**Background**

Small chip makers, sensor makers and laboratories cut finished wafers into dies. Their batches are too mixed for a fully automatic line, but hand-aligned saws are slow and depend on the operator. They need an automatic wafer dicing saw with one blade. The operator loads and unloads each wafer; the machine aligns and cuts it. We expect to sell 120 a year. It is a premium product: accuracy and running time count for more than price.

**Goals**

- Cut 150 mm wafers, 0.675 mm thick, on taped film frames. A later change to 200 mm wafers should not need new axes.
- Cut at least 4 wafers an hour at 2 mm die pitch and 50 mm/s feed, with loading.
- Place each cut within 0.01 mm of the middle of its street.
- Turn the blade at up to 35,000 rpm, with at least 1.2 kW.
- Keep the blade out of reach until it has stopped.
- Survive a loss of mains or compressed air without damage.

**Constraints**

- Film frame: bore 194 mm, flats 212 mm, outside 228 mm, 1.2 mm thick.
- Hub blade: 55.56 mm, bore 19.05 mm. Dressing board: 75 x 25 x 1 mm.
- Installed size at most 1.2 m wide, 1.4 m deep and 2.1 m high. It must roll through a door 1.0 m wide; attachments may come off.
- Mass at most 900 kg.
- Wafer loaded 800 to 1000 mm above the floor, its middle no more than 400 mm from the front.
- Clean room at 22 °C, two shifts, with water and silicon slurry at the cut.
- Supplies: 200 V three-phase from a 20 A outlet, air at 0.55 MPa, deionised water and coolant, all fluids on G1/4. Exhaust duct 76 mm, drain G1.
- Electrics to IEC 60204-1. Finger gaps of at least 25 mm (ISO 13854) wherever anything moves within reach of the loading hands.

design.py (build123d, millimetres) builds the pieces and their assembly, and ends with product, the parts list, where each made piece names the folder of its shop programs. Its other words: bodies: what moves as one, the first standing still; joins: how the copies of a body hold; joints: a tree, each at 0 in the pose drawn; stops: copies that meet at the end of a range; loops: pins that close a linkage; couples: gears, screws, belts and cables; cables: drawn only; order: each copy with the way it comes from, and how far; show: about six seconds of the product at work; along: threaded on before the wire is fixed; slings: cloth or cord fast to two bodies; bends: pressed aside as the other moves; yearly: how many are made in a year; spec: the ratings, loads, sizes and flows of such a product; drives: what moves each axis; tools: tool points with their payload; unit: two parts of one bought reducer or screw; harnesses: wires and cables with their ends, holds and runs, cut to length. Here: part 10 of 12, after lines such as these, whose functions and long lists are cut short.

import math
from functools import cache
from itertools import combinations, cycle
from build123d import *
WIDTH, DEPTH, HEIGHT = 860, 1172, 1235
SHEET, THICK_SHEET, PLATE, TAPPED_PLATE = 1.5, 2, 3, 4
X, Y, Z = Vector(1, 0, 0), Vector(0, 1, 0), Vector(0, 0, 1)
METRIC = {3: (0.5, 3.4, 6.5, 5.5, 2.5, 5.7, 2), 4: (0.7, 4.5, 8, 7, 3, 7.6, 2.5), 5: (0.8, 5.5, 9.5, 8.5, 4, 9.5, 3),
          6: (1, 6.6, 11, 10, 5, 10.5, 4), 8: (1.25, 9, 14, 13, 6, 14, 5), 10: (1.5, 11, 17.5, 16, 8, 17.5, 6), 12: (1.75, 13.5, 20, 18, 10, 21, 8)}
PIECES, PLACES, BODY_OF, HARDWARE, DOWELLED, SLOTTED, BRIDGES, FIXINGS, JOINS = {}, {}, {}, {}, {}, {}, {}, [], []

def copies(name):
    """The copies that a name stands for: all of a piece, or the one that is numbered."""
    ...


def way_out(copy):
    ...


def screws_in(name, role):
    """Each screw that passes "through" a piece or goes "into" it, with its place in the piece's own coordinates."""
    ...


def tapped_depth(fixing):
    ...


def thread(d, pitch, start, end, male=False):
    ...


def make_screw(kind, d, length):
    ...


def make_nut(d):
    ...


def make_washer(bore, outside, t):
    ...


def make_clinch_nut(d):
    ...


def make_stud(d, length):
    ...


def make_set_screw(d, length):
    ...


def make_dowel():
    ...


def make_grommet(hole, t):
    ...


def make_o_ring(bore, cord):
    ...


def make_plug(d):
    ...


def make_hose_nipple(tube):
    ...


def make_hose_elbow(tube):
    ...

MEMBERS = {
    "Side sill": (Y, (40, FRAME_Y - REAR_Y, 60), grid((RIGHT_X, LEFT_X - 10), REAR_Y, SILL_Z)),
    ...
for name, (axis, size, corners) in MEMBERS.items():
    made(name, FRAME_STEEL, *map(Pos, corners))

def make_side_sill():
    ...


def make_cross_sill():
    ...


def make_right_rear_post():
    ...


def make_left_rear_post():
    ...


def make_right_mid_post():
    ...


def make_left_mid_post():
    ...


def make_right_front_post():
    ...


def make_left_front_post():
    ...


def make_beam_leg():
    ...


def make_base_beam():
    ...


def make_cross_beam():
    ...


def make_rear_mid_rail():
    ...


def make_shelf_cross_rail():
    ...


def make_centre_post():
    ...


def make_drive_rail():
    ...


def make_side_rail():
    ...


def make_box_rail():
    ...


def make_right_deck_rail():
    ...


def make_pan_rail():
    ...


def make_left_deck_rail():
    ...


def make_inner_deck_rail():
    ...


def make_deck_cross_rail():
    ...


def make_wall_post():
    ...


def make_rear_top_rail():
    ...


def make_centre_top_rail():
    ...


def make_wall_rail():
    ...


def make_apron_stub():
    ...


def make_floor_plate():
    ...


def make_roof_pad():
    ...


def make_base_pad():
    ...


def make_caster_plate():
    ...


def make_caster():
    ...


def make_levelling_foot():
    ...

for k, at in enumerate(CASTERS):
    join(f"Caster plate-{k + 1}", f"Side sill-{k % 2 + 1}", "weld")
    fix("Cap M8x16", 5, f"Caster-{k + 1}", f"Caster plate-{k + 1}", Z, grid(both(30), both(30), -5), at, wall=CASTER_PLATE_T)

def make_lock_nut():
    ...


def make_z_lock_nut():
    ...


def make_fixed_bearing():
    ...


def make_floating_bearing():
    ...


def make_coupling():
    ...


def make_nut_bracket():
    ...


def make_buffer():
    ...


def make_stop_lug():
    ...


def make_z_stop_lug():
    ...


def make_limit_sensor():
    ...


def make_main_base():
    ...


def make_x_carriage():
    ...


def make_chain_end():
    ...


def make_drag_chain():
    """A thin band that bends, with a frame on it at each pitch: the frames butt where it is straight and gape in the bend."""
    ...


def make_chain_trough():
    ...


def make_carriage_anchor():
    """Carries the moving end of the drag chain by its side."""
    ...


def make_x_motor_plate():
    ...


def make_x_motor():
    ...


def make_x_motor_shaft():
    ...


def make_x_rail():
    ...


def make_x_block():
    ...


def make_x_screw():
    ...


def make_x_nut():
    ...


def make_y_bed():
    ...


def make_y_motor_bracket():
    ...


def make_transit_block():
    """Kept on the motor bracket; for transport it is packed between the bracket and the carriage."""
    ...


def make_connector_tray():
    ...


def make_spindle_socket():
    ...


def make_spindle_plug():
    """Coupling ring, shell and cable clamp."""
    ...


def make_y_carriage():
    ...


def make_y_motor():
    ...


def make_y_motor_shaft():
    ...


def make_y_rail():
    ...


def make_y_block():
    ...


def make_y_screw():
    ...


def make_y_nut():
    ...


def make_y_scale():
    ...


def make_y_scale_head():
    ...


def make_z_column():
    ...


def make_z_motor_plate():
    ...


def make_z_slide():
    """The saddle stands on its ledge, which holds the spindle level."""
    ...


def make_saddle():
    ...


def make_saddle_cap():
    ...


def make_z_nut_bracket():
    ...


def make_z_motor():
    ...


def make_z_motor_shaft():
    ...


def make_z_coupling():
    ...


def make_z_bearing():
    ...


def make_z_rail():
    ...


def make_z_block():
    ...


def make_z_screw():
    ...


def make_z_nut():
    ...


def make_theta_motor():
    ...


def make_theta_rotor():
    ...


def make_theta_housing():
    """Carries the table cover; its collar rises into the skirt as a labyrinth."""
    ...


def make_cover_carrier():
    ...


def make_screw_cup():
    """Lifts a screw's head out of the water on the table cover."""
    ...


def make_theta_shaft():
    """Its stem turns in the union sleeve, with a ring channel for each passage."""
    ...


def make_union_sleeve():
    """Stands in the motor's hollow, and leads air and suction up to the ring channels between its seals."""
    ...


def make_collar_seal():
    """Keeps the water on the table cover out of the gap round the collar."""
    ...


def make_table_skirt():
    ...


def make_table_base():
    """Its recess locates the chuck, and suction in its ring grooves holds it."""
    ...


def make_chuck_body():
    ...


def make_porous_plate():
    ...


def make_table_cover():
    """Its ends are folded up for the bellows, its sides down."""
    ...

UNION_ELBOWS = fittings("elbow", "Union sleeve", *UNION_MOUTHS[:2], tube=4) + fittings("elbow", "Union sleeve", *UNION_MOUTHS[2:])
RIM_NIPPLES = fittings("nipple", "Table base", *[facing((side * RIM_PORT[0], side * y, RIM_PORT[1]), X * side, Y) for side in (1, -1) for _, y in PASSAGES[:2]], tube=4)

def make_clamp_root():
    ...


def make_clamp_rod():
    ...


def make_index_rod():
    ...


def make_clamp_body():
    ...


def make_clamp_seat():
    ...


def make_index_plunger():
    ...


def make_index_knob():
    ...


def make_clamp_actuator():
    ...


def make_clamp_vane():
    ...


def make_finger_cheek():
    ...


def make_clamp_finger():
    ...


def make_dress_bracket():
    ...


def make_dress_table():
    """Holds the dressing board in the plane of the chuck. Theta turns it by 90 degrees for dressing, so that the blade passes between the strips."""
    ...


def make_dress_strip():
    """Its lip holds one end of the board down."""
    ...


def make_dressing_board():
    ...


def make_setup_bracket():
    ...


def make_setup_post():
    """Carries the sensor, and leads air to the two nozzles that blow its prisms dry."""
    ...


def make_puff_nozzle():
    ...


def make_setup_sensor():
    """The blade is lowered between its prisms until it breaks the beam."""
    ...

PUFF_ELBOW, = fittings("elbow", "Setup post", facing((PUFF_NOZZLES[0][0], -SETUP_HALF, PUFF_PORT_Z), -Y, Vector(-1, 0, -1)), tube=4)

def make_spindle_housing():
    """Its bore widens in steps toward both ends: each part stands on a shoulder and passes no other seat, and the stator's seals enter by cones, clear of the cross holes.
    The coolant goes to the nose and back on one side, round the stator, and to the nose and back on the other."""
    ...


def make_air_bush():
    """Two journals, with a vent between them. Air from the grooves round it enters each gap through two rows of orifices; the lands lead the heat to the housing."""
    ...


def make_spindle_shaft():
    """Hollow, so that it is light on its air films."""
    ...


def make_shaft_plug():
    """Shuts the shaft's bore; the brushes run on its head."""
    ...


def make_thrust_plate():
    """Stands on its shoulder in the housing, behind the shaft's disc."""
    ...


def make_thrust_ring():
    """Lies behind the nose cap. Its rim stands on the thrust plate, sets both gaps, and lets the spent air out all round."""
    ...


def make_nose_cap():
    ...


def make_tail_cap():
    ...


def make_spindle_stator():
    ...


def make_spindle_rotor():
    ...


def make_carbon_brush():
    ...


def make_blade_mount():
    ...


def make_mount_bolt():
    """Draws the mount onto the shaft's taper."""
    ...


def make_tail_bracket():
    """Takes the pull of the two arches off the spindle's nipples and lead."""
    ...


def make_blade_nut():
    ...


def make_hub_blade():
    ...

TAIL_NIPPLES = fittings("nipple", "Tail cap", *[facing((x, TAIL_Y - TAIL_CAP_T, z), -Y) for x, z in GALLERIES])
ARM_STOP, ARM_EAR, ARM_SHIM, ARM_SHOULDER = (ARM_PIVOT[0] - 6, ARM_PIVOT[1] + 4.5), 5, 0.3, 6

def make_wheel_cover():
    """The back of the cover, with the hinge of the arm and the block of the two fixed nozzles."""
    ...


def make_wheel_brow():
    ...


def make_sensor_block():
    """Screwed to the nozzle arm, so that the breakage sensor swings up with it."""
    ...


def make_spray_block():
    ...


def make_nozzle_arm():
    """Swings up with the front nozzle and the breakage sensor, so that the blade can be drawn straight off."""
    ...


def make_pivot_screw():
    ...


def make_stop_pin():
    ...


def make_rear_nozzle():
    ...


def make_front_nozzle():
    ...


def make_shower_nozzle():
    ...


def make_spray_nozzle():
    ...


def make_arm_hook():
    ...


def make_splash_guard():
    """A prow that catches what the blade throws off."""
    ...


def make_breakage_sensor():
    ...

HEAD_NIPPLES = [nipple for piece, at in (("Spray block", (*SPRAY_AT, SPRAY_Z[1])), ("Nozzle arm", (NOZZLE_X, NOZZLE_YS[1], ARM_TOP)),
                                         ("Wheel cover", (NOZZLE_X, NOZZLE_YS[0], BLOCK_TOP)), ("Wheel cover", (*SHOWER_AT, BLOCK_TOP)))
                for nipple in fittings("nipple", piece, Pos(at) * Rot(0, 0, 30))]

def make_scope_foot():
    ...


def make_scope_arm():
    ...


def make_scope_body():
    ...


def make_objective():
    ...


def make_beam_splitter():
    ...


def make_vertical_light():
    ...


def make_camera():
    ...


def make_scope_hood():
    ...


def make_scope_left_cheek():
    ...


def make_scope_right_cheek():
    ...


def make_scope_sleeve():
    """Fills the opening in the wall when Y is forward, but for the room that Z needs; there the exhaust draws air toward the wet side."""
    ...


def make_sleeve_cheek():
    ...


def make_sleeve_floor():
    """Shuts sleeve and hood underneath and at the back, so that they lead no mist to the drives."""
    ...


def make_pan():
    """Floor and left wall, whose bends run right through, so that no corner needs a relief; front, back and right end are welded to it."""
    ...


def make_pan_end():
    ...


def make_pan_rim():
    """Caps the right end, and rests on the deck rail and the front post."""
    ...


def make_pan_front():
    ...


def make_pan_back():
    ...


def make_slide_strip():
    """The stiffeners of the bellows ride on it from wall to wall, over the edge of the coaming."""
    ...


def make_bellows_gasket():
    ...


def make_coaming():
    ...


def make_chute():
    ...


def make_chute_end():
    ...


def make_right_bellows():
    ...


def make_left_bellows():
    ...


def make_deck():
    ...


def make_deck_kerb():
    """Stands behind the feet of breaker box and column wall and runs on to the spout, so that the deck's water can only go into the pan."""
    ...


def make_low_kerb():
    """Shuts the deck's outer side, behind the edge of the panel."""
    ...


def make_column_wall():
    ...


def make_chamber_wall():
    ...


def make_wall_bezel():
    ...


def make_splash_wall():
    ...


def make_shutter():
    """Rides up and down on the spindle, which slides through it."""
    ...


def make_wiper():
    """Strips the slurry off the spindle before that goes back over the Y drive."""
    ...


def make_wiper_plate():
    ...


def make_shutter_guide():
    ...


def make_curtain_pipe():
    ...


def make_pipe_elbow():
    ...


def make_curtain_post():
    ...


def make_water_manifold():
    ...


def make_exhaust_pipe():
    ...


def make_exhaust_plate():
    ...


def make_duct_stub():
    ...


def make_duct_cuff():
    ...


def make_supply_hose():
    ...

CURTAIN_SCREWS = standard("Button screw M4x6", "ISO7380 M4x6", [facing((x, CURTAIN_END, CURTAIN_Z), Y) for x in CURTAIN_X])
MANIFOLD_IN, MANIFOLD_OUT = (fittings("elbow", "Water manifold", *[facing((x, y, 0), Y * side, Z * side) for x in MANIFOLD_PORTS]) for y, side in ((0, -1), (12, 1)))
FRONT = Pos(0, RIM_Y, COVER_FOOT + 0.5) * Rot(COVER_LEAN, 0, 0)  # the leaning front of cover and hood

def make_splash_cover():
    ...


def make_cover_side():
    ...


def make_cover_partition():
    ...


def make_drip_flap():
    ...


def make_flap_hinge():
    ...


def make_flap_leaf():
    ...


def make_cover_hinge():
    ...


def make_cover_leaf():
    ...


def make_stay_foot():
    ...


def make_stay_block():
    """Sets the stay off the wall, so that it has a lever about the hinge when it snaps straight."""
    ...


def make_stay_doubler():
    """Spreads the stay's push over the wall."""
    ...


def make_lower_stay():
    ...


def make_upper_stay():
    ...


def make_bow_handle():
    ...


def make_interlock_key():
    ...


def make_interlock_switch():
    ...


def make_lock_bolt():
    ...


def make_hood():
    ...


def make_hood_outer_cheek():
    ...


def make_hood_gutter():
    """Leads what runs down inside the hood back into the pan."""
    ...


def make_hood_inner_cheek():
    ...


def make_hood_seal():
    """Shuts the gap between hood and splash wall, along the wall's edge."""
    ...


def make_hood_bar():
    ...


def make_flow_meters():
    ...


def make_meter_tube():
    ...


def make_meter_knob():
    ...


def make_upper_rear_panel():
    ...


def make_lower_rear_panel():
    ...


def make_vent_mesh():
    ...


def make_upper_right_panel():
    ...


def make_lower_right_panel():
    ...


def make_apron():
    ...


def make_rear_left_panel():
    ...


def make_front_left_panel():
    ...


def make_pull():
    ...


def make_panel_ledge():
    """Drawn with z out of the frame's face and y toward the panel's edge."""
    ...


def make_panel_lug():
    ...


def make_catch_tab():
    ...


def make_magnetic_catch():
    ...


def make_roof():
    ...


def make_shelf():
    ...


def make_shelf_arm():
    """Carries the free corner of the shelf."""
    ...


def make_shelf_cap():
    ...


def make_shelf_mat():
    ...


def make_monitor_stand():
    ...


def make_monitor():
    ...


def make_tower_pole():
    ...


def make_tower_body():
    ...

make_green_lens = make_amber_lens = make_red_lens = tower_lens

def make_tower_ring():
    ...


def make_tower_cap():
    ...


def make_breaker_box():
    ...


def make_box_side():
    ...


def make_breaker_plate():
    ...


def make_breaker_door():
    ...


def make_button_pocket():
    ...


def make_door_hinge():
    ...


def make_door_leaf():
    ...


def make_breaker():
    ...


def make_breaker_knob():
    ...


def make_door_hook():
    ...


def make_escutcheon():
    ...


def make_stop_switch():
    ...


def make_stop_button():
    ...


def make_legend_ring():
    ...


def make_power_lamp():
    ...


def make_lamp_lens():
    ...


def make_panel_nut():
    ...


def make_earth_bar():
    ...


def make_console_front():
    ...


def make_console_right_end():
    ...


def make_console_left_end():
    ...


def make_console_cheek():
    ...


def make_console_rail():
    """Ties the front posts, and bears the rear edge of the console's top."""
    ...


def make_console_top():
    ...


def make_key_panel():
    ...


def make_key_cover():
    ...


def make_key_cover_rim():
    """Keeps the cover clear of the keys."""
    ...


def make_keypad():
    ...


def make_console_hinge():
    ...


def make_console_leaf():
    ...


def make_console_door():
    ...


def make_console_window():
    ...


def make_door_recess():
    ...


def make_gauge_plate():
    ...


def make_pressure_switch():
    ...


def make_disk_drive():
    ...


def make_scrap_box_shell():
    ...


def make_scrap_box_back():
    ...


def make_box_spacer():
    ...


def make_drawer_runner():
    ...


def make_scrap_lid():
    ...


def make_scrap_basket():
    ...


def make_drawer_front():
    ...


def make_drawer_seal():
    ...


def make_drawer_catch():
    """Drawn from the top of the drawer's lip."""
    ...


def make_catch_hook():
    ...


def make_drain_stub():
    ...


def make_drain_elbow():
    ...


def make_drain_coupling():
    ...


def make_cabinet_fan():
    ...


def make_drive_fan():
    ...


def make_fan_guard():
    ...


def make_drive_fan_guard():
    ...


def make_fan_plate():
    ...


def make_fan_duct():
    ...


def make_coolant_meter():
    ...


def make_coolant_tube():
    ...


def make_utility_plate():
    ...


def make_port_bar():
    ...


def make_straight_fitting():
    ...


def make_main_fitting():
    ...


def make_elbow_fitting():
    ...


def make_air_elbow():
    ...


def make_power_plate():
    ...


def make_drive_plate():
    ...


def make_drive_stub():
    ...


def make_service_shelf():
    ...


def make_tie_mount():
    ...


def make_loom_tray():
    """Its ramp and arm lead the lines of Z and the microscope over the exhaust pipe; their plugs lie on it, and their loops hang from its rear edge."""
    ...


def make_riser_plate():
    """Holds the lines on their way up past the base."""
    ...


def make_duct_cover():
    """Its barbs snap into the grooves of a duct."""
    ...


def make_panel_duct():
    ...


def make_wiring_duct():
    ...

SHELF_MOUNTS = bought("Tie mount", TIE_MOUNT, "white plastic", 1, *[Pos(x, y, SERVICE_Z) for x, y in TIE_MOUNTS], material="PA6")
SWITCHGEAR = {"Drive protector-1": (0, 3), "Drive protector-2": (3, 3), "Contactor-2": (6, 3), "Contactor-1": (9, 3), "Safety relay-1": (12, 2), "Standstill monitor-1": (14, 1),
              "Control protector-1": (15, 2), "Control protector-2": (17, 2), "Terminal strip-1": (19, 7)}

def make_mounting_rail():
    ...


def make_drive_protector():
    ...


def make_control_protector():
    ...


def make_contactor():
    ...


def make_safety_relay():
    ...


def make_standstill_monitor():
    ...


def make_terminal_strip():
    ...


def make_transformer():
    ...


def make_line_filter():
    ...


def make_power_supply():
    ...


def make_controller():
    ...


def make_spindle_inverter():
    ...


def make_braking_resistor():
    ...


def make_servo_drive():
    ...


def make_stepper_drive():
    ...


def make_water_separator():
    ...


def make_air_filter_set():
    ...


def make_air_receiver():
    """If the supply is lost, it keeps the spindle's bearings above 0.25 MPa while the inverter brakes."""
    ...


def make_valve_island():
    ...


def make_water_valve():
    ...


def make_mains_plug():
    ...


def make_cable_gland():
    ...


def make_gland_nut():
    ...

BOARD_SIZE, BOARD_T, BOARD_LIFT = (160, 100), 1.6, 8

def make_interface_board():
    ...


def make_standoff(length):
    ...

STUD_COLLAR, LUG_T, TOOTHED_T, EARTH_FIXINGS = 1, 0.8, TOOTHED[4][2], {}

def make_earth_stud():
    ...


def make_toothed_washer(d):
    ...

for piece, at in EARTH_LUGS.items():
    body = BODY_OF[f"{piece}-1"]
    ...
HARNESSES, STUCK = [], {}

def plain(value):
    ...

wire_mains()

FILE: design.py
# Bought units list the holes that screws go into
for name, entry in PIECES.items():
    if "grams" in entry and (holes := screws_in(name, "into")):
        tapped = {tuple(round(v, 2) for v in at + way * f["grip"]): thread(f["d"], METRIC[f["d"]][0], at + way * f["grip"], at + way * tapped_depth(f)) for f, at, way in holes}
        entry["threads"] = entry.get("threads", []) + list(tapped.values())


def placed(name, shape):
    return [at * shape for at in PLACES[name]]


if __name__ == "__main__":
    assembly = Compound(children=[
        *placed("Side sill", make_side_sill()),  # Side sill
        *placed("Cross sill", make_cross_sill()),  # Cross sill
        *placed("Right rear post", make_right_rear_post()),  # Right rear post
        *placed("Left rear post", make_left_rear_post()),  # Left rear post
        *placed("Right mid post", make_right_mid_post()),  # Right mid post
        *placed("Left mid post", make_left_mid_post()),  # Left mid post
        *placed("Right front post", make_right_front_post()),  # Right front post
        *placed("Left front post", make_left_front_post()),  # Left front post
        *placed("Beam leg", make_beam_leg()),  # Beam leg
        *placed("Base beam", make_base_beam()),  # Base beam
        *placed("Cross beam", make_cross_beam()),  # Cross beam
        *placed("Rear mid rail", make_rear_mid_rail()),  # Rear mid rail
        *placed("Shelf cross rail", make_shelf_cross_rail()),  # Shelf cross rail
        *placed("Centre post", make_centre_post()),  # Centre post
        *placed("Drive rail", make_drive_rail()),  # Drive rail
        *placed("Side rail", make_side_rail()),  # Side rail
        *placed("Box rail", make_box_rail()),  # Box rail
        *placed("Right deck rail", make_right_deck_rail()),  # Right deck rail
        *placed("Pan rail", make_pan_rail()),  # Pan rail
        *placed("Left deck rail", make_left_deck_rail()),  # Left deck rail
        *placed("Inner deck rail", make_inner_deck_rail()),  # Inner deck rail
        *placed("Deck cross rail", make_deck_cross_rail()),  # Deck cross rail
        *placed("Wall post", make_wall_post()),  # Wall post
        *placed("Rear top rail", make_rear_top_rail()),  # Rear top rail
        *placed("Centre top rail", make_centre_top_rail()),  # Centre top rail
        *placed("Wall rail", make_wall_rail()),  # Wall rail
        *placed("Apron stub", make_apron_stub()),  # Apron stub
        *placed("Floor plate", make_floor_plate()),  # Floor plate
        *placed("Roof pad", make_roof_pad()),  # Roof pad
        *placed("Base pad", make_base_pad()),  # Base pad
        *placed("Caster plate", make_caster_plate()),  # Caster plate
        *placed("Caster", make_caster()),  # Caster
        *placed("Levelling foot", make_levelling_foot()),  # Levelling foot
        *placed("Main base", make_main_base()),  # Main base
        *placed("X carriage", make_x_carriage()),  # X carriage
        *placed("X motor plate", make_x_motor_plate()),  # X motor plate
        *placed("Nut bracket", make_nut_bracket()),  # Nut bracket
        *placed("X motor", make_x_motor()),  # X motor
        *placed("X motor shaft", make_x_motor_shaft()),  # X motor shaft
        *placed("X rail", make_x_rail()),  # X rail
        *placed("X block", make_x_block()),  # X block
        *placed("X screw", make_x_screw()),  # X screw
        *placed("Lock nut", make_lock_nut()),  # Lock nut
        *placed("X nut", make_x_nut()),  # X nut
        *placed("Chain trough", make_chain_trough()),  # Chain trough
        *placed("Chain end", make_chain_end()),  # Chain end
        *placed("Drag chain", make_drag_chain()),  # Drag chain
        *placed("Carriage anchor", make_carriage_anchor()),  # Carriage anchor
        *placed("Y bed", make_y_bed()),  # Y bed
        *placed("Y motor bracket", make_y_motor_bracket()),  # Y motor bracket
        *placed("Transit block", make_transit_block()),  # Transit block
        *placed("Connector tray", make_connector_tray()),  # Connector tray
        *placed("Spindle socket", make_spindle_socket()),  # Spindle socket
        *placed("Spindle plug", make_spindle_plug()),  # Spindle plug
        *placed("Y carriage", make_y_carriage()),  # Y carriage
        *placed("Y motor", make_y_motor()),  # Y motor
        *placed("Y motor shaft", make_y_motor_shaft()),  # Y motor shaft
        *placed("Y scale", make_y_scale()),  # Y scale
        *placed("Y scale head", make_y_scale_head()),  # Y scale head
        *placed("Dowel", make_dowel()),  # Dowel
        *placed("Y rail", make_y_rail()),  # Y rail
        *placed("Y block", make_y_block()),  # Y block
        *placed("Y screw", make_y_screw()),  # Y screw
        *placed("Y nut", make_y_nut()),  # Y nut
        *placed("Fixed bearing", make_fixed_bearing()),  # Fixed bearing
        *placed("Floating bearing", make_floating_bearing()),  # Floating bearing
        *placed("Coupling", make_coupling()),  # Coupling
        *placed("Z column", make_z_column()),  # Z column
        *placed("Z motor plate", make_z_motor_plate()),  # Z motor plate
        *placed("Z slide", make_z_slide()),  # Z slide
        *placed("Saddle", make_saddle()),  # Saddle
        *placed("Saddle cap", make_saddle_cap()),  # Saddle cap
        *placed("Z nut bracket", make_z_nut_bracket()),  # Z nut bracket
        *placed("Z motor", make_z_motor()),  # Z motor
        *placed("Z motor shaft", make_z_motor_shaft()),  # Z motor shaft
        *placed("Z coupling", make_z_coupling()),  # Z coupling
        *placed("Z bearing", make_z_bearing()),  # Z bearing
        *placed("Z rail", make_z_rail()),  # Z rail
        *placed("Z block", make_z_block()),  # Z block
        *placed("Z screw", make_z_screw()),  # Z screw
        *placed("Z lock nut", make_z_lock_nut()),  # Z lock nut
        *placed("Z nut", make_z_nut()),  # Z nut
        *placed("Buffer", make_buffer()),  # Buffer
        *placed("Stop lug", make_stop_lug()),  # Stop lug
        *placed("Z stop lug", make_z_stop_lug()),  # Z stop lug
        *placed("Limit sensor", make_limit_sensor()),  # Limit sensor
        *placed("Theta motor", make_theta_motor()),  # Theta motor
        *placed("Theta rotor", make_theta_rotor()),  # Theta rotor
        *placed("Union sleeve", make_union_sleeve()),  # Union sleeve
        *placed("Theta housing", make_theta_housing()),  # Theta housing
        *placed("Cover carrier", make_cover_carrier()),  # Cover carrier
        *placed("Table cover", make_table_cover()),  # Table cover
        *placed("Screw cup", make_screw_cup()),  # Screw cup
        *placed("Theta shaft", make_theta_shaft()),  # Theta shaft
        *placed("Table skirt", make_table_skirt()),  # Table skirt
        *placed("Table base", make_table_base()),  # Table base
        *placed("Chuck body", make_chuck_body()),  # Chuck body
        *placed("Porous plate", make_porous_plate()),  # Porous plate
        *placed("Hose elbow", make_hose_elbow(6)),  # Hose elbow
        *placed("Small elbow", make_hose_elbow(4)),  # Small elbow
        *placed("Hose nipple", make_hose_nipple(6)),  # Hose nipple
        *placed("Small nipple", make_hose_nipple(4)),  # Small nipple
        *placed("Collar seal", make_collar_seal()),  # Collar seal
        *placed("Clamp root", make_clamp_root()),  # Clamp root
        *placed("Clamp rod", make_clamp_rod()),  # Clamp rod
        *placed("Index rod", make_index_rod()),  # Index rod
        *placed("Clamp body", make_clamp_body()),  # Clamp body
        *placed("Clamp seat", make_clamp_seat()),  # Clamp seat
        *placed("Index plunger", make_index_plunger()),  # Index plunger
        *placed("Index knob", make_index_knob()),  # Index knob
        *placed("Clamp finger", make_clamp_finger()),  # Clamp finger
        *placed("Finger cheek", make_finger_cheek()),  # Finger cheek
        *placed("Dress bracket", make_dress_bracket()),  # Dress bracket
        *placed("Dress table", make_dress_table()),  # Dress table
        *placed("Dress strip", make_dress_strip()),  # Dress strip
        *placed("Dressing board", make_dressing_board()),  # Dressing board
        *placed("Setup bracket", make_setup_bracket()),  # Setup bracket
        *placed("Setup post", make_setup_post()),  # Setup post
        *placed("Puff nozzle", make_puff_nozzle()),  # Puff nozzle
        *placed("Clamp actuator", make_clamp_actuator()),  # Clamp actuator
        *placed("Clamp vane", make_clamp_vane()),  # Clamp vane
        *placed("Setup sensor", make_setup_sensor()),  # Setup sensor
        *placed("Spindle housing", make_spindle_housing()),  # Spindle housing
        *placed("Air bush", make_air_bush()),  # Air bush
        *placed("Thrust plate", make_thrust_plate()),  # Thrust plate
        *placed("Thrust ring", make_thrust_ring()),  # Thrust ring
        *placed("Nose cap", make_nose_cap()),  # Nose cap
        *placed("Tail cap", make_tail_cap()),  # Tail cap
        *placed("Tail bracket", make_tail_bracket()),  # Tail bracket
        *placed("Spindle shaft", make_spindle_shaft()),  # Spindle shaft
        *placed("Shaft plug", make_shaft_plug()),  # Shaft plug
        *placed("Blade mount", make_blade_mount()),  # Blade mount
        *placed("Mount bolt", make_mount_bolt()),  # Mount bolt
        *placed("Blade nut", make_blade_nut()),  # Blade nut
        *placed("Spindle stator", make_spindle_stator()),  # Spindle stator
        *placed("Spindle rotor", make_spindle_rotor()),  # Spindle rotor
        *placed("Carbon brush", make_carbon_brush()),  # Carbon brush
        *placed("Hub blade", make_hub_blade()),  # Hub blade
        *placed("Wheel cover", make_wheel_cover()),  # Wheel cover
        *placed("Wheel brow", make_wheel_brow()),  # Wheel brow
        *placed("Sensor block", make_sensor_block()),  # Sensor block
        *placed("Spray block", make_spray_block()),  # Spray block
        *placed("Shower nozzle", make_shower_nozzle()),  # Shower nozzle
        *placed("Spray nozzle", make_spray_nozzle()),  # Spray nozzle
        *placed("Nozzle arm", make_nozzle_arm()),  # Nozzle arm
        *placed("Rear nozzle", make_rear_nozzle()),  # Rear nozzle
        *placed("Front nozzle", make_front_nozzle()),  # Front nozzle
        *placed("Arm hook", make_arm_hook()),  # Arm hook
        *placed("Splash guard", make_splash_guard()),  # Splash guard
        *placed("Pivot screw", make_pivot_screw()),  # Pivot screw
        *placed("Shim", make_washer(5, 10, ARM_SHIM)),  # Shim
        *placed("Wave washer", make_washer(5.3, 10, 0.5)),  # Wave washer
        *placed("Stop pin", make_stop_pin()),  # Stop pin
        *placed("Breakage sensor", make_breakage_sensor()),  # Breakage sensor
        *placed("Scope foot", make_scope_foot()),  # Scope foot
        *placed("Scope arm", make_scope_arm()),  # Scope arm
        *placed("Scope body", make_scope_body()),  # Scope body
        *placed("Scope hood", make_scope_hood()),  # Scope hood
        *placed("Scope left cheek", make_scope_left_cheek()),  # Scope left cheek
        *placed("Scope right cheek", make_scope_right_cheek()),  # Scope right cheek
        *placed("Scope sleeve", make_scope_sleeve()),  # Scope sleeve
        *placed("Sleeve cheek", make_sleeve_cheek()),  # Sleeve cheek
        *placed("Sleeve floor", make_sleeve_floor()),  # Sleeve floor
        *placed("Objective", make_objective()),  # Objective
        *placed("Camera", make_camera()),  # Camera
        *placed("Beam splitter", make_beam_splitter()),  # Beam splitter
        *placed("Vertical light", make_vertical_light()),  # Vertical light
        *placed("Pan", make_pan()),  # Pan
        *placed("Pan end", make_pan_end()),  # Pan end
        *placed("Pan rim", make_pan_rim()),  # Pan rim
        *placed("Pan front", make_pan_front()),  # Pan front
        *placed("Pan back", make_pan_back()),  # Pan back
        *placed("Coaming", make_coaming()),  # Coaming
        *placed("Slide strip", make_slide_strip()),  # Slide strip
        *placed("Bellows gasket", make_bellows_gasket()),  # Bellows gasket
        *placed("Chute", make_chute()),  # Chute
        *placed("Chute end", make_chute_end()),  # Chute end
        *placed("Deck", make_deck()),  # Deck
        *placed("Deck kerb", make_deck_kerb()),  # Deck kerb
        *placed("Low kerb", make_low_kerb()),  # Low kerb
        *placed("Column wall", make_column_wall()),  # Column wall
        *placed("Chamber wall", make_chamber_wall()),  # Chamber wall
        *placed("Wall bezel", make_wall_bezel()),  # Wall bezel
        *placed("Splash wall", make_splash_wall()),  # Splash wall
        *placed("Shutter", make_shutter()),  # Shutter
        *placed("Wiper", make_wiper()),  # Wiper
        *placed("Wiper plate", make_wiper_plate()),  # Wiper plate
        *placed("Shutter guide", make_shutter_guide()),  # Shutter guide
        *placed("Curtain pipe", make_curtain_pipe()),  # Curtain pipe
        *placed("Curtain post", make_curtain_post()),  # Curtain post
        *placed("Water manifold", make_water_manifold()),  # Water manifold
        *placed("Exhaust pipe", make_exhaust_pipe()),  # Exhaust pipe
        *placed("Exhaust plate", make_exhaust_plate()),  # Exhaust plate
        *placed("Right bellows", make_right_bellows()),  # Right bellows
        *placed("Left bellows", make_left_bellows()),  # Left bellows
        *placed("Duct stub", make_duct_stub()),  # Duct stub
        *placed("Duct cuff", make_duct_cuff()),  # Duct cuff
        *placed("Supply hose", make_supply_hose()),  # Supply hose
        *placed("Pipe elbow", make_pipe_elbow()),  # Pipe elbow
        *placed("Splash cover", make_splash_cover()),  # Splash cover
        *placed("Cover side", make_cover_side()),  # Cover side
        *placed("Cover partition", make_cover_partition()),  # Cover partition
        *placed("Drip flap", make_drip_flap()),  # Drip flap
        *placed("Hood", make_hood()),  # Hood
        *placed("Hood outer cheek", make_hood_outer_cheek()),  # Hood outer cheek
        *placed("Hood gutter", make_hood_gutter()),  # Hood gutter
        *placed("Hood inner cheek", make_hood_inner_cheek()),  # Hood inner cheek
        *placed("Hood seal", make_hood_seal()),  # Hood seal
        *placed("Stay doubler", make_stay_doubler()),  # Stay doubler
        *placed("Stay block", make_stay_block()),  # Stay block
        *placed("Hood bar", make_hood_bar()),  # Hood bar
        *placed("Cover hinge", make_cover_hinge()),  # Cover hinge
        *placed("Cover leaf", make_cover_leaf()),  # Cover leaf
        *placed("Flap hinge", make_flap_hinge()),  # Flap hinge
        *placed("Flap leaf", make_flap_leaf()),  # Flap leaf
        *placed("Stay foot", make_stay_foot()),  # Stay foot
        *placed("Lower stay", make_lower_stay()),  # Lower stay
        *placed("Upper stay", make_upper_stay()),  # Upper stay
        *placed("Interlock key", make_interlock_key()),  # Interlock key
        *placed("Interlock switch", make_interlock_switch()),  # Interlock switch
        *placed("Lock bolt", make_lock_bolt()),  # Lock bolt
        *placed("Flow meters", make_flow_meters()),  # Flow meters
        *placed("Meter tube", make_meter_tube()),  # Meter tube
        *placed("Meter knob", make_meter_knob()),  # Meter knob
        *placed("Short standoff", make_standoff(4)),  # Short standoff
        *placed("Bonding washer", make_toothed_washer(4)),  # Bonding washer
        *placed("Upper rear panel", make_upper_rear_panel()),  # Upper rear panel
        *placed("Lower rear panel", make_lower_rear_panel()),  # Lower rear panel
        *placed("Upper right panel", make_upper_right_panel()),  # Upper right panel
        *placed("Lower right panel", make_lower_right_panel()),  # Lower right panel
        *placed("Rear left panel", make_rear_left_panel()),  # Rear left panel
        *placed("Front left panel", make_front_left_panel()),  # Front left panel
        *placed("Apron", make_apron()),  # Apron
        *placed("Vent mesh", make_vent_mesh()),  # Vent mesh
        *placed("Pull", make_pull()),  # Pull
        *placed("Panel ledge", make_panel_ledge()),  # Panel ledge
        *placed("Magnetic catch", make_magnetic_catch()),  # Magnetic catch
        *placed("Panel lug", make_panel_lug()),  # Panel lug
        *placed("Catch tab", make_catch_tab()),  # Catch tab
        *placed("Roof", make_roof()),  # Roof
        *placed("Shelf", make_shelf()),  # Shelf
        *placed("Shelf arm", make_shelf_arm()),  # Shelf arm
        *placed("Shelf cap", make_shelf_cap()),  # Shelf cap
        *placed("Shelf mat", make_shelf_mat()),  # Shelf mat
        *placed("Monitor stand", make_monitor_stand()),  # Monitor stand
        *placed("Monitor", make_monitor()),  # Monitor
        *placed("Tower pole", make_tower_pole()),  # Tower pole
        *placed("Tower body", make_tower_body()),  # Tower body
        *placed("Green lens", make_green_lens()),  # Green lens
        *placed("Amber lens", make_amber_lens()),  # Amber lens
        *placed("Red lens", make_red_lens()),  # Red lens
        *placed("Tower ring", make_tower_ring()),  # Tower ring
        *placed("Tower cap", make_tower_cap()),  # Tower cap
        *placed("Breaker box", make_breaker_box()),  # Breaker box
        *placed("Box side", make_box_side()),  # Box side
        *placed("Breaker plate", make_breaker_plate()),  # Breaker plate
        *placed("Breaker door", make_breaker_door()),  # Breaker door
        *placed("Door hook", make_door_hook()),  # Door hook
        *placed("Button pocket", make_button_pocket()),  # Button pocket
        *placed("Door hinge", make_door_hinge()),  # Door hinge
        *placed("Door leaf", make_door_leaf()),  # Door leaf
        *placed("Breaker", make_breaker()),  # Breaker
        *placed("Breaker knob", make_breaker_knob()),  # Breaker knob
        *placed("Escutcheon", make_escutcheon()),  # Escutcheon
        *placed("Earth bar", make_earth_bar()),  # Earth bar
        *placed("Stop switch", make_stop_switch()),  # Stop switch
        *placed("Stop button", make_stop_button()),  # Stop button
        *placed("Legend ring", make_legend_ring()),  # Legend ring
        *placed("Power lamp", make_power_lamp()),  # Power lamp
        *placed("Lamp lens", make_lamp_lens()),  # Lamp lens
        *placed("Panel nut", make_panel_nut()),  # Panel nut
        *placed("Console front", make_console_front()),  # Console front
        *placed("Console right end", make_console_right_end()),  # Console right end
        *placed("Console left end", make_console_left_end()),  # Console left end
        *placed("Gauge plate", make_gauge_plate()),  # Gauge plate
        *placed("Console top", make_console_top()),  # Console top
        *placed("Key panel", make_key_panel()),  # Key panel
        *placed("Console cheek", make_console_cheek()),  # Console cheek
        *placed("Console rail", make_console_rail()),  # Console rail
        *placed("Key cover", make_key_cover()),  # Key cover
        *placed("Key cover rim", make_key_cover_rim()),  # Key cover rim
        *placed("Console door", make_console_door()),  # Console door
        *placed("Console window", make_console_window()),  # Console window
        *placed("Door recess", make_door_recess()),  # Door recess
        *placed("Keypad", make_keypad()),  # Keypad
        *placed("Console hinge", make_console_hinge()),  # Console hinge
        *placed("Console leaf", make_console_leaf()),  # Console leaf
        *placed("Pressure switch", make_pressure_switch()),  # Pressure switch
        *placed("Disk drive", make_disk_drive()),  # Disk drive
        *placed("Scrap box shell", make_scrap_box_shell()),  # Scrap box shell
        *placed("Scrap box back", make_scrap_box_back()),  # Scrap box back
        *placed("Box spacer", make_box_spacer()),  # Box spacer
        *placed("Drawer runner", make_drawer_runner()),  # Drawer runner
        *placed("Scrap lid", make_scrap_lid()),  # Scrap lid
        *placed("Scrap basket", make_scrap_basket()),  # Scrap basket
        *placed("Drawer front", make_drawer_front()),  # Drawer front
        *placed("Drawer seal", make_drawer_seal()),  # Drawer seal
        *placed("Drain stub", make_drain_stub()),  # Drain stub
        *placed("Drain elbow", make_drain_elbow()),  # Drain elbow
        *placed("Drain coupling", make_drain_coupling()),  # Drain coupling
        *placed("Drawer catch", make_drawer_catch()),  # Drawer catch
        *placed("Catch hook", make_catch_hook()),  # Catch hook
        *placed("Bow handle", make_bow_handle()),  # Bow handle
        *placed("Fan plate", make_fan_plate()),  # Fan plate
        *placed("Fan duct", make_fan_duct()),  # Fan duct
        *placed("Cabinet fan", make_cabinet_fan()),  # Cabinet fan
        *placed("Fan guard", make_fan_guard()),  # Fan guard
        *placed("Drive fan", make_drive_fan()),  # Drive fan
        *placed("Drive fan guard", make_drive_fan_guard()),  # Drive fan guard
        *placed("Coolant meter", make_coolant_meter()),  # Coolant meter
        *placed("Coolant tube", make_coolant_tube()),  # Coolant tube
        *placed("Utility plate", make_utility_plate()),  # Utility plate
        *placed("Port bar", make_port_bar()),  # Port bar
        *placed("Straight fitting", make_straight_fitting()),  # Straight fitting
        *placed("Main fitting", make_main_fitting()),  # Main fitting
        *placed("Elbow fitting", make_elbow_fitting()),  # Elbow fitting
        *placed("Air elbow", make_air_elbow()),  # Air elbow
        *placed("Power plate", make_power_plate()),  # Power plate
        *placed("Drive plate", make_drive_plate()),  # Drive plate
        *placed("Drive stub", make_drive_stub()),  # Drive stub
        *placed("Service shelf", make_service_shelf()),  # Service shelf
        *placed("Loom tray", make_loom_tray()),  # Loom tray
        *placed("Riser plate", make_riser_plate()),  # Riser plate
        *placed("Panel duct", make_panel_duct()),  # Panel duct
        *placed("Wiring duct", make_wiring_duct()),  # Wiring duct
        *placed("Duct cover", make_duct_cover()),  # Duct cover
        *placed("Tie mount", make_tie_mount()),  # Tie mount
        *placed("Mounting rail", make_mounting_rail()),  # Mounting rail
        *placed("Drive protector", make_drive_protector()),  # Drive protector

        *placed("Contactor", make_contactor()),  # Contactor
        *placed("Safety relay", make_safety_relay()),  # Safety relay
        *placed("Standstill monitor", make_standstill_monitor()),  # Standstill monitor
        *placed("Control protector", make_control_protector()),  # Control protector
        *placed("Terminal strip", make_terminal_strip()),  # Terminal strip
        *placed("Transformer", make_transformer()),  # Transformer
        *placed("Line filter", make_line_filter()),  # Line filter
        *placed("Power supply", make_power_supply()),  # Power supply
        *placed("Controller", make_controller()),  # Controller
        *placed("Spindle inverter", make_spindle_inverter()),  # Spindle inverter
        *placed("Braking resistor", make_braking_resistor()),  # Braking resistor
        *placed("Servo drive", make_servo_drive()),  # Servo drive
        *placed("Stepper drive", make_stepper_drive()),  # Stepper drive
        *placed("Water separator", make_water_separator()),  # Water separator
        *placed("Air filter set", make_air_filter_set()),  # Air filter set
        *placed("Air receiver", make_air_receiver()),  # Air receiver
        *placed("Valve island", make_valve_island()),  # Valve island
        *placed("Water valve", make_water_valve()),  # Water valve
        *placed("Mains plug", make_mains_plug()),  # Mains plug
        *placed("Cable gland", make_cable_gland()),  # Cable gland
        *placed("Gland nut", make_gland_nut()),  # Gland nut
        *placed("Interface board", make_interface_board()),  # Interface board
        *placed("Standoff", make_standoff(TAPPED_PLATE + BOARD_LIFT)),  # Standoff
        *placed("Earth stud", make_earth_stud()),  # Earth stud
        *placed("Clinch nut M3", make_clinch_nut(3)),  # Clinch nut M3
        *placed("Clinch nut M4", make_clinch_nut(4)),  # Clinch nut M4
        *placed("Clinch nut M6", make_clinch_nut(6)),  # Clinch nut M6
        *placed("Grommet 8x2", make_grommet(8, 2)),  # Grommet 8x2
        *placed("Grommet 20x2", make_grommet(20, 2)),  # Grommet 20x2
        *placed("Grommet 50x2", make_grommet(50, 2)),  # Grommet 50x2
        *placed("Grommet 50x4", make_grommet(50, 4)),  # Grommet 50x4
        *placed("Nut M3", make_nut(3)),  # Nut M3
        *placed("Nut M4", make_nut(4)),  # Nut M4
        *placed("O-ring 3x1", make_o_ring(3, 1)),  # O-ring 3x1
        *placed("O-ring 4x1", make_o_ring(4, 1)),  # O-ring 4x1
        *placed("O-ring 6x1", make_o_ring(6, 1)),  # O-ring 6x1
        *placed("O-ring 24x2", make_o_ring(24, 2)),  # O-ring 24x2
        *placed("O-ring 55x2", make_o_ring(55, 2)),  # O-ring 55x2
        *placed("O-ring 53x2", make_o_ring(53, 2)),  # O-ring 53x2
        *placed("Plug 2", make_plug(2)),  # Plug 2
        *placed("Plug 4", make_plug(4)),  # Plug 4
        *placed("Set screw M3x6", make_set_screw(3, 6)),  # Set screw M3x6
        *placed("Set screw M4x4", make_set_screw(4, 4)),  # Set screw M4x4
        *placed("Stud M4x10", make_stud(4, 10)),  # Stud M4x10
        *placed("Button screw M3x6", make_screw("Button", 3, 6)),  # Button screw M3x6
        *placed("Button screw M3x10", make_screw("Button", 3, 10)),  # Button screw M3x10
        *placed("Button screw M4x6", make_screw("Button", 4, 6)),  # Button screw M4x6
        *placed("Button screw M4x8", make_screw("Button", 4, 8)),  # Button screw M4x8
        *placed("Button screw M4x10", make_screw("Button", 4, 10)),  # Button screw M4x10
        *placed("Button screw M4x12", make_screw("Button", 4, 12)),  # Button screw M4x12
        *placed("Button screw M4x35", make_screw("Button", 4, 35)),  # Button screw M4x35
        *placed("Button screw M5x10", make_screw("Button", 5, 10)),  # Button screw M5x10
        *placed("Button screw M6x10", make_screw("Button", 6, 10)),  # Button screw M6x10
        *placed("Cap screw M3x8", make_screw("Cap", 3, 8)),  # Cap screw M3x8
        *placed("Cap screw M3x10", make_screw("Cap", 3, 10)),  # Cap screw M3x10
        *placed("Cap screw M3x16", make_screw("Cap", 3, 16)),  # Cap screw M3x16
        *placed("Cap screw M4x12", make_screw("Cap", 4, 12)),  # Cap screw M4x12
        *placed("Cap screw M4x16", make_screw("Cap", 4, 16)),  # Cap screw M4x16
        *placed("Cap screw M4x25", make_screw("Cap", 4, 25)),  # Cap screw M4x25
        *placed("Cap screw M4x45", make_screw("Cap", 4, 45)),  # Cap screw M4x45
        *placed("Cap screw M5x16", make_screw("Cap", 5, 16)),  # Cap screw M5x16
        *placed("Cap screw M5x20", make_screw("Cap", 5, 20)),  # Cap screw M5x20
        *placed("Cap screw M5x45", make_screw("Cap", 5, 45)),  # Cap screw M5x45
        *placed("Cap screw M6x25", make_screw("Cap", 6, 25)),  # Cap screw M6x25
        *placed("Cap screw M6x50", make_screw("Cap", 6, 50)),  # Cap screw M6x50
        *placed("Cap screw M8x16", make_screw("Cap", 8, 16)),  # Cap screw M8x16
        *placed("Cap screw M8x25", make_screw("Cap", 8, 25)),  # Cap screw M8x25
        *placed("Cap screw M8x45", make_screw("Cap", 8, 45)),  # Cap screw M8x45
        *placed("Cap screw M8x70", make_screw("Cap", 8, 70)),  # Cap screw M8x70
        *placed("Cap screw M10x110", make_screw("Cap", 10, 110)),  # Cap screw M10x110
        *placed("Cap screw M12x110", make_screw("Cap", 12, 110)),  # Cap screw M12x110
    ])

# ---------------------------------------------------------------- order of assembly
GROUPS, TIGHTENED = {}, set()
# Screws in a closed corner, by the piece that they hold: the rest of their way out
CORNERED = {"Splash wall-1": [[-15, 15, 0]], "Panel duct-4": [[0, 0, 60], [0, 30, 0]], "Line filter-1": [[0, 0, 70], [40, 0, 0]],
            "Console right end-1": [[0, 20, 0]], "Console left end-1": [[0, 20, 0]], "Loom tray-1": [[0, 0, -10], [0, -330, 0]], "Air receiver-1": [[0, 0, 230], [-60, 45, 0]]}
UNDER_COVER = {"Cover leaf-1": 255, "Cover leaf-2": 255, "Stay foot-2": 45}


def put(names, way=Z, travel=1300, **more):
    """A step; a sheet that has been given its hardware goes in with it."""
    names = [copy for name in ([names] if isinstance(names, str) else names) for copy in ([name] if name[0] == "@" else copies(name))]
    step = {"put": [f"@{name} fitted" if f"@{name} fitted" in GROUPS else name for name in names], **more}
    return step if more else {**step, "from": [round(v, 6) for v in way], "travel": travel}


def earthed(piece):
    return each(EARTH_FIXINGS[piece], way_out(EARTH_FIXINGS[piece][0]), 40)


def stuck_on(*pieces, then=()):
    """Steps for the tie mounts of these pieces: off their face, and then out of the machine."""
    return [put(copy, path=[plain(way_out(copy) * 10), *then]) for piece in pieces for copy in STUCK[piece]]


def by_side(*names):
    """Steps for pieces on the frame's four faces."""
    return [put([copy for name in names for copy in copies(name) if way_out(copy) == out], out, 60) for out in (-Y, -X, X, Y)]


def each(names, way=Z, travel=1300):
    return [put(name, way, travel) for name in names]

def with_screws(steps):
    """The steps, with each set of screws driven as soon as all that it holds is there."""
    there, out = set(), []
    for step in steps:
        out.append(step)
        for name in step.get("put", []):
            there |= GROUPS.get(name, {name})
        for k, fixing in enumerate(FIXINGS):
            if k not in TIGHTENED and there.issuperset(fixing["through"] + fixing["into"]):
                TIGHTENED.add(k)
                way, travel = [round(v, 6) for v in Plane(fixing["places"][0]).z_dir], fixing["length"] + 5
                held = fixing["through"][0]
                for names in filter(None, (fixing["washers"], fixing["copies"])):
                    out.append(put(names, path=[[travel * v for v in way], *CORNERED[held], [0, 0, HEIGHT]]) if held in CORNERED else put(names, way, travel))
                if forward := UNDER_COVER.get(fixing["through"][-1]):
                    out.append(put(fixing["nuts"], path=[[0, 0, -12], [0, forward, 0], [0, 0, -306], [-300, 0, 0], [0, 0, HEIGHT]]))
                elif fixing["nuts"]:
                    out.append(put(fixing["nuts"], -Vector(way), 12))
    return out, there


def group(name, *steps):
    out, GROUPS[f"@{name}"] = with_screws(steps)
    return {"group": name, "steps": out}


ORDER, _ = with_screws([
    *[group(f"{sheet} fitted", put(sheet), *[put(names, way, 30) for (_, *way), names in kinds.items()]) for sheet, kinds in HARDWARE.items()],
    # frame
    *each(["Side sill", "Cross sill", "Floor plate", *list(MEMBERS)[2:], "Roof pad", "Shelf arm", "Base pad"]), *by_side("Panel lug", "Box spacer"), put("Catch tab", -Y), put("Drive stub", -X, 60),
    *each(["Caster plate", "Caster", "Levelling foot"], -Z), *by_side("Panel ledge", "Magnetic catch"),
    # electrics and air
    *stuck_on("Cross beam"), *each(["Transformer", "Power supply", "Controller"]), put("Line filter", path=[[0, 0, 10], [0, -600, 0]]), put(copies("Panel duct")[2:], path=[[0, 0, 10], [-20, 0, 0], [0, 0, 200]]), put("Mains plug", -Y), *earthed("Floor plate"),
    *each(["Power plate", ["Mounting rail", *copies("Panel duct")[:2]], *SWITCHGEAR], X),
    put("Service shelf", path=[[0, 0, 5], [0, 1300, 0]]), put("Water separator", path=[[0, 0, 10], [0, -300, 0]]), *each(["Air filter set", "Valve island"]), put("Air receiver", path=[[0, 0, 10], [0, 700, 0]]), put(SHELF_MOUNTS, Z, 30), put("Water valve", -Y),
    put("Drive plate", -X, 200), put("Wiring duct", -Y), put("Riser plate", path=[[0, 120, 0], [200, 0, 0]]), *stuck_on("Shelf cross rail", "Inner deck rail", "Service shelf", "Rear top rail", "Left mid post", "Left front post"),
    group("ports", put("Utility plate"), *each(["Port bar", copies("Straight fitting")[:2]], -Y), put([*copies("Straight fitting")[2:], "Main fitting"], Y)), put("@ports", -Y),
    group("fans", put("Fan plate"), *each(["Fan duct", "Cabinet fan", "Fan guard", "Drive fan guard", ["Coolant meter", "Coolant tube"]], -Y), put("Drive fan", Y)),
    put("@fans", path=[[0, 4, 0], [-100, 0, 0], [0, -200, 0]]),
    # the axes are built on the base, which then slides into the frame
    group("x screw", put(["X screw", "X nut"]), put("Nut bracket-1", -X), put("Fixed bearing-1", -X), put("Lock nut-1", -X), put("Floating bearing-1", X), put("Coupling-1", -X)),
    group("y screw", put(["Y screw", "Y nut"]), put("Nut bracket-2", -Y), put("Fixed bearing-2", -Y), put("Lock nut-2", -Y), put("Floating bearing-2", Y), put("Coupling-2", -Y)),
    group("z screw", put(["Z screw", "Z nut"]), *each(["Z nut bracket", "Z bearing", "Z lock nut", "Z coupling"])),
    group("x carriage", put("X carriage"), put(["Theta motor", "Theta rotor"]), put("Stop lug-1", -Z),
          group("union", put("Union sleeve"), *each(copies("O-ring 24x2")[::-1], Z, 60)), put("@union", -Z), put(UNION_ELBOWS, -Z)),
    group("axes", put("Main base"), put("X rail"), put("X block", -X), put("@x screw"), put("X motor plate"),
          put("Y bed"), *stuck_on("Main base", "Y bed"), put("Y rail"), put("Y block", -Y), put("@y screw"), put("Y motor bracket", -Y), put(["Y motor", "Y motor shaft"], -Y), put("Y scale"),
          group("connector", put("Connector tray"), put(["Spindle socket", "Spindle plug"])), *each(["@connector", "Transit block"]),
          *each([copies("Limit sensor")[:4], copies("Buffer")[:4]]), *each(["@x carriage", "Theta shaft", "Theta housing", "Chain trough", "Carriage anchor", *copies("Chain end")]), put("Drag chain", path=[[1, 0, 0], [0, 0, 300]]),
          group("y carriage", put("Y carriage"), put(["Y scale head", "Stop lug-2"], -Z), *stuck_on("Y carriage")), put("@y carriage"),
          put("Z column"), put("Z rail", -X), put("Z block"), *each([copies("Limit sensor")[4:], copies("Buffer")[4:]], -X), put("@z screw", -X), put("Z motor plate"), *stuck_on("Z column"),
          group("z slide", put("Z slide"), put("Z stop lug", X)), put("@z slide", -X), *each(["Saddle", "Scope foot"], -X)),
    put("@axes", Y), put(["X motor", "X motor shaft"], -X), put(["Z motor", "Z motor shaft"]), *earthed("Main base"),
    *each(["Spindle inverter", "Braking resistor", "Servo drive", "Stepper drive", "Interface board"], X, 200),
    # wet chamber
    group("pan", put("Pan"), *each([*copies("Coaming"), "Pan end", "Pan rim"]), put("Pan front", Y), put("Pan back", -Y), put("Slide strip")),
    put("@pan", path=[[0, 3, 0], [0, 0, 150], [0, 30, 0], [0, 0, 450]]),
    group("chute", put("Chute"), put("Chute end", -X)), put("@chute", X), *earthed("Pan back"), put("Front left panel", X),
    group("deck", *each(["Deck", "Deck kerb", "Low kerb"])), put("@deck", path=[[0, 0, 60], [-400, 0, 0]]),
    group("box", put("Breaker box"), put("Breaker plate", -Y, 20), *earthed("Breaker plate"), put("Earth bar", -Y, 30), *stuck_on("Breaker box")), put("@box", path=[[0, 150, 0], [-500, 0, 0]]), put("Cable gland", Z, 30), put("Gland nut", -Z, 30), *stuck_on("Deck"),
    put("Column wall", path=[[-20, 0, 0], [0, 0, 4], [-400, 0, 0]]), put("Chamber wall", path=[[0, 8, 0], [0, 0, 500]]), put("Wall bezel", Y, 100), *stuck_on("Chamber wall", "Pan back", then=[[0, -80, 0], [-60, 0, 0], [0, 0, 500]]),
    put("Cover carrier"), put("Table cover"), put("Collar seal"), put("Screw cup"),
    group("setup", put("Setup post"), put("Puff nozzle"), put(PUFF_ELBOW, -Y), put("Setup sensor", X), put("Setup bracket", -Z)), put("Bellows gasket"), put(["Right bellows", "Left bellows"]), put("@setup"),
    *[step for k, out in ((1, X), (2, -X)) for side in [Z.cross(out)] for step in (
        group(f"finger {k}", put([f"Clamp actuator-{k}", f"Clamp vane-{k}"]), put(f"Finger cheek-{2 * k - 1}", -side), put(f"Finger cheek-{2 * k}", side),
              put(copies("Set screw M3x6")[2 * k - 2:2 * k], out, 12)),
        group(f"clamp {k}", put(f"Clamp body-{k}"), put(f"@finger {k}", out), put(f"Clamp seat-{k}"), put(f"Clamp finger-{k}"),
              put([f"Clamp rod-{k}", f"Index rod-{k}"], out), put([f"Index plunger-{k}", f"Index knob-{k}"], side)))],
    group("table top", put("Table base"), *each(["Clamp root-1", "@clamp 1"], X), *each(["Clamp root-2", "@clamp 2"], -X),
          *[put([copy for copy in copies("Set screw M4x4") if way_out(copy) == side], side, 6) for side in (Y, -Y)],
          *[put(pair, way_out(pair[0]), 8) for pair in (RIM_NIPPLES[:2], RIM_NIPPLES[2:])], put("Dress bracket", Y), *each(["Dress table", "Dressing board", "Dress strip"])),
    put("Table skirt"), put(["O-ring 3x1", "O-ring 6x1"]), put("@table top"),
    group("chuck", put("Chuck body"), put("Porous plate")), put("@chuck"),
    # spindle, microscope and wheel cover
    group("spindle", put("Spindle housing"), put("Air bush-2", -Y), *each(["Air bush-1", "Thrust plate"], Y),
          group("shaft", put("Spindle shaft"), *each(["Spindle rotor", "Shaft plug"], -Y)), *each(["@shaft", "Thrust ring"], Y),
          group("stator", put("Spindle stator"), put("O-ring 55x2", -Y, 20), put("O-ring 53x2", Y, 20)), put("@stator", -Y),
          put("Nose cap", Y), *each(["O-ring 4x1", "Tail cap", ["Carbon brush", *TAIL_NIPPLES]], -Y)),
    put("@spindle", Y), put("Saddle cap", Z, 150), put("Tail bracket"),
    group("shutter", put("Shutter"), *each(["Wiper", "Wiper plate"], Y)), *[put(name, path=[[0, 210, 0], [0, 0, 500]]) for name in ("@shutter", "Shutter guide")],
    group("scope", put("Scope arm"), put("Scope body", Y), *each(["Beam splitter", "Objective"], -Z), put("Camera"), put("Vertical light", -X),
          group("sleeve", put("Scope sleeve"), *each(["Sleeve floor", "Sleeve cheek"], -X)), put("@sleeve", -Y), put(STUCK["Scope arm"][0]), put(STUCK["Scope arm"][1:], path=[[0, 0, 10], [-42, 0, 0], [0, 300, 0]]),
          group("scope hood", put("Scope hood"), put("Scope left cheek", X), put("Scope right cheek", -X)), put("@scope hood")),
    put("@scope", Y),
    group("spray", put("Spray block"), put("Spray nozzle", -Z)),
    group("wheel cover", put("Wheel cover"), *each(["Rear nozzle", "Shower nozzle"], -Z), put("Stop pin", -X), *each(["@spray", "Splash guard"], X)),
    *each(["@wheel cover", "Wheel brow", "Blade mount", "Mount bolt", "Hub blade", "Blade nut"], Y),
    group("nozzle arm", put("Nozzle arm"), put("Front nozzle", -Z), put("Arm hook", Y), put("Sensor block", X), put("Breakage sensor")), put("Shim", -X, 15), put("@nozzle arm", Y), put(HEAD_NIPPLES),
    *each(["Wave washer", "Pivot screw"], -X, 15),
    put("Curtain post"), *each(["Curtain pipe", CURTAIN_SCREWS], Y), put("Pipe elbow", path=[[0, -40, 0], [0, 0, 400]]), put("Loom tray", path=[[0, 0, -4], [0, -60, 0], [0, 0, 500]]),
    *each(["Water manifold", MANIFOLD_OUT, "Hood bar"], Y, 100), put(MANIFOLD_IN, -Y, 10), put("Splash wall"),
    group("exhaust", put("Exhaust pipe"), put("Exhaust plate", -Y)), put("@exhaust", -Y), put(["Duct stub", "Duct cuff"], -Y),
    # console
    group("console", put("Console front"), put("Gauge plate", -Y), put(["Console hinge", "Console leaf"], Y), put(["Pressure switch", "Disk drive"], Y), put("Console door", Y),
          put("Console left end", X), put("Console window", path=[[0, -12, 0], [-900, 0, 0]]), put("Console right end", -X), put("Door recess", Y)),
    put("Console rail", Y), put("@console", Y), group("desk", put("Console top"), put("Console cheek-2", X)), put("@desk"),
    group("keys", put("Key panel"), put("Console cheek-1", -X), put("Keypad"), put("Legend ring-2"), put(["Stop switch-2", "Stop button-2"]), put("Panel nut-3", -Z)),
    put("@keys"), group("key cover", put("Key cover"), put("Key cover rim", -Z)), put("@key cover"),
    # breaker box, roof and covers
    put("Box side", -X), put(["Breaker", "Breaker knob"], -Y),
    group("door", put("Breaker door"), put("Button pocket", Y), put(["Door hinge", "Door leaf"], X), put("Escutcheon", -Y), put(["Legend ring-1", "Power lamp", "Lamp lens"], -Y),
          put(["Stop switch-1", "Stop button-1"], -Y), put(["Panel nut-1", "Panel nut-2"], Y), *earthed("Breaker door"), *stuck_on("Breaker door")),
    put("@door", -Y), put("Door hook", path=[[-12, 0, 0], [0, 50, 0], [0, 0, 400]]),
    group("shelf", put("Shelf"), put("Shelf cap"), *earthed("Shelf")), put("@shelf"), put("Shelf mat"), put("Roof"),
    group("hood", put("Hood"), put("Hood outer cheek", X), *each(["Hood gutter", "Hood inner cheek", "Hood seal"], -X), put(["Flow meters", "Meter tube", "Meter knob"], -Plane(FRONT).y_dir, 100), put(["Interlock switch", "Lock bolt"], -Z), *stuck_on("Hood inner cheek")), put("@hood", path=[[0, 2, 0], [0, 0, 60], [0, 80, 0], [0, 0, 400]]),
    put(["Cover hinge", "Cover leaf"], Y), *each(["Stay block", ["Stay foot", "Lower stay", "Upper stay"]], Y), put("Stay doubler", -Z, 30),
    group("flap", put(["Flap hinge", "Flap leaf"]), put("Drip flap", -Y)),
    group("cover", put("Splash cover"), *each(["Cover side", "Cover partition", "@flap"], -Y), put("Bow handle-1", Y), put("Interlock key", -Z)),
    put("@cover"),
    # duct covers, panels and scrap box
    put(copies("Duct cover")[:2], X, 200), put(copies("Duct cover")[2:], path=[[0, 0, 10], [0, -42, 0], [-700, 0, 0]]),
    put(["Lower right panel", "Upper right panel"], -X), put("Rear left panel", X), put(copies("Pull")[2:], X), put("Apron", Y),
    group("mesh", put("Lower rear panel"), put("Vent mesh", Y)), *each(["@mesh", "Upper rear panel", copies("Pull")[:2] + ["Elbow fitting", "Air elbow"]], -Y),
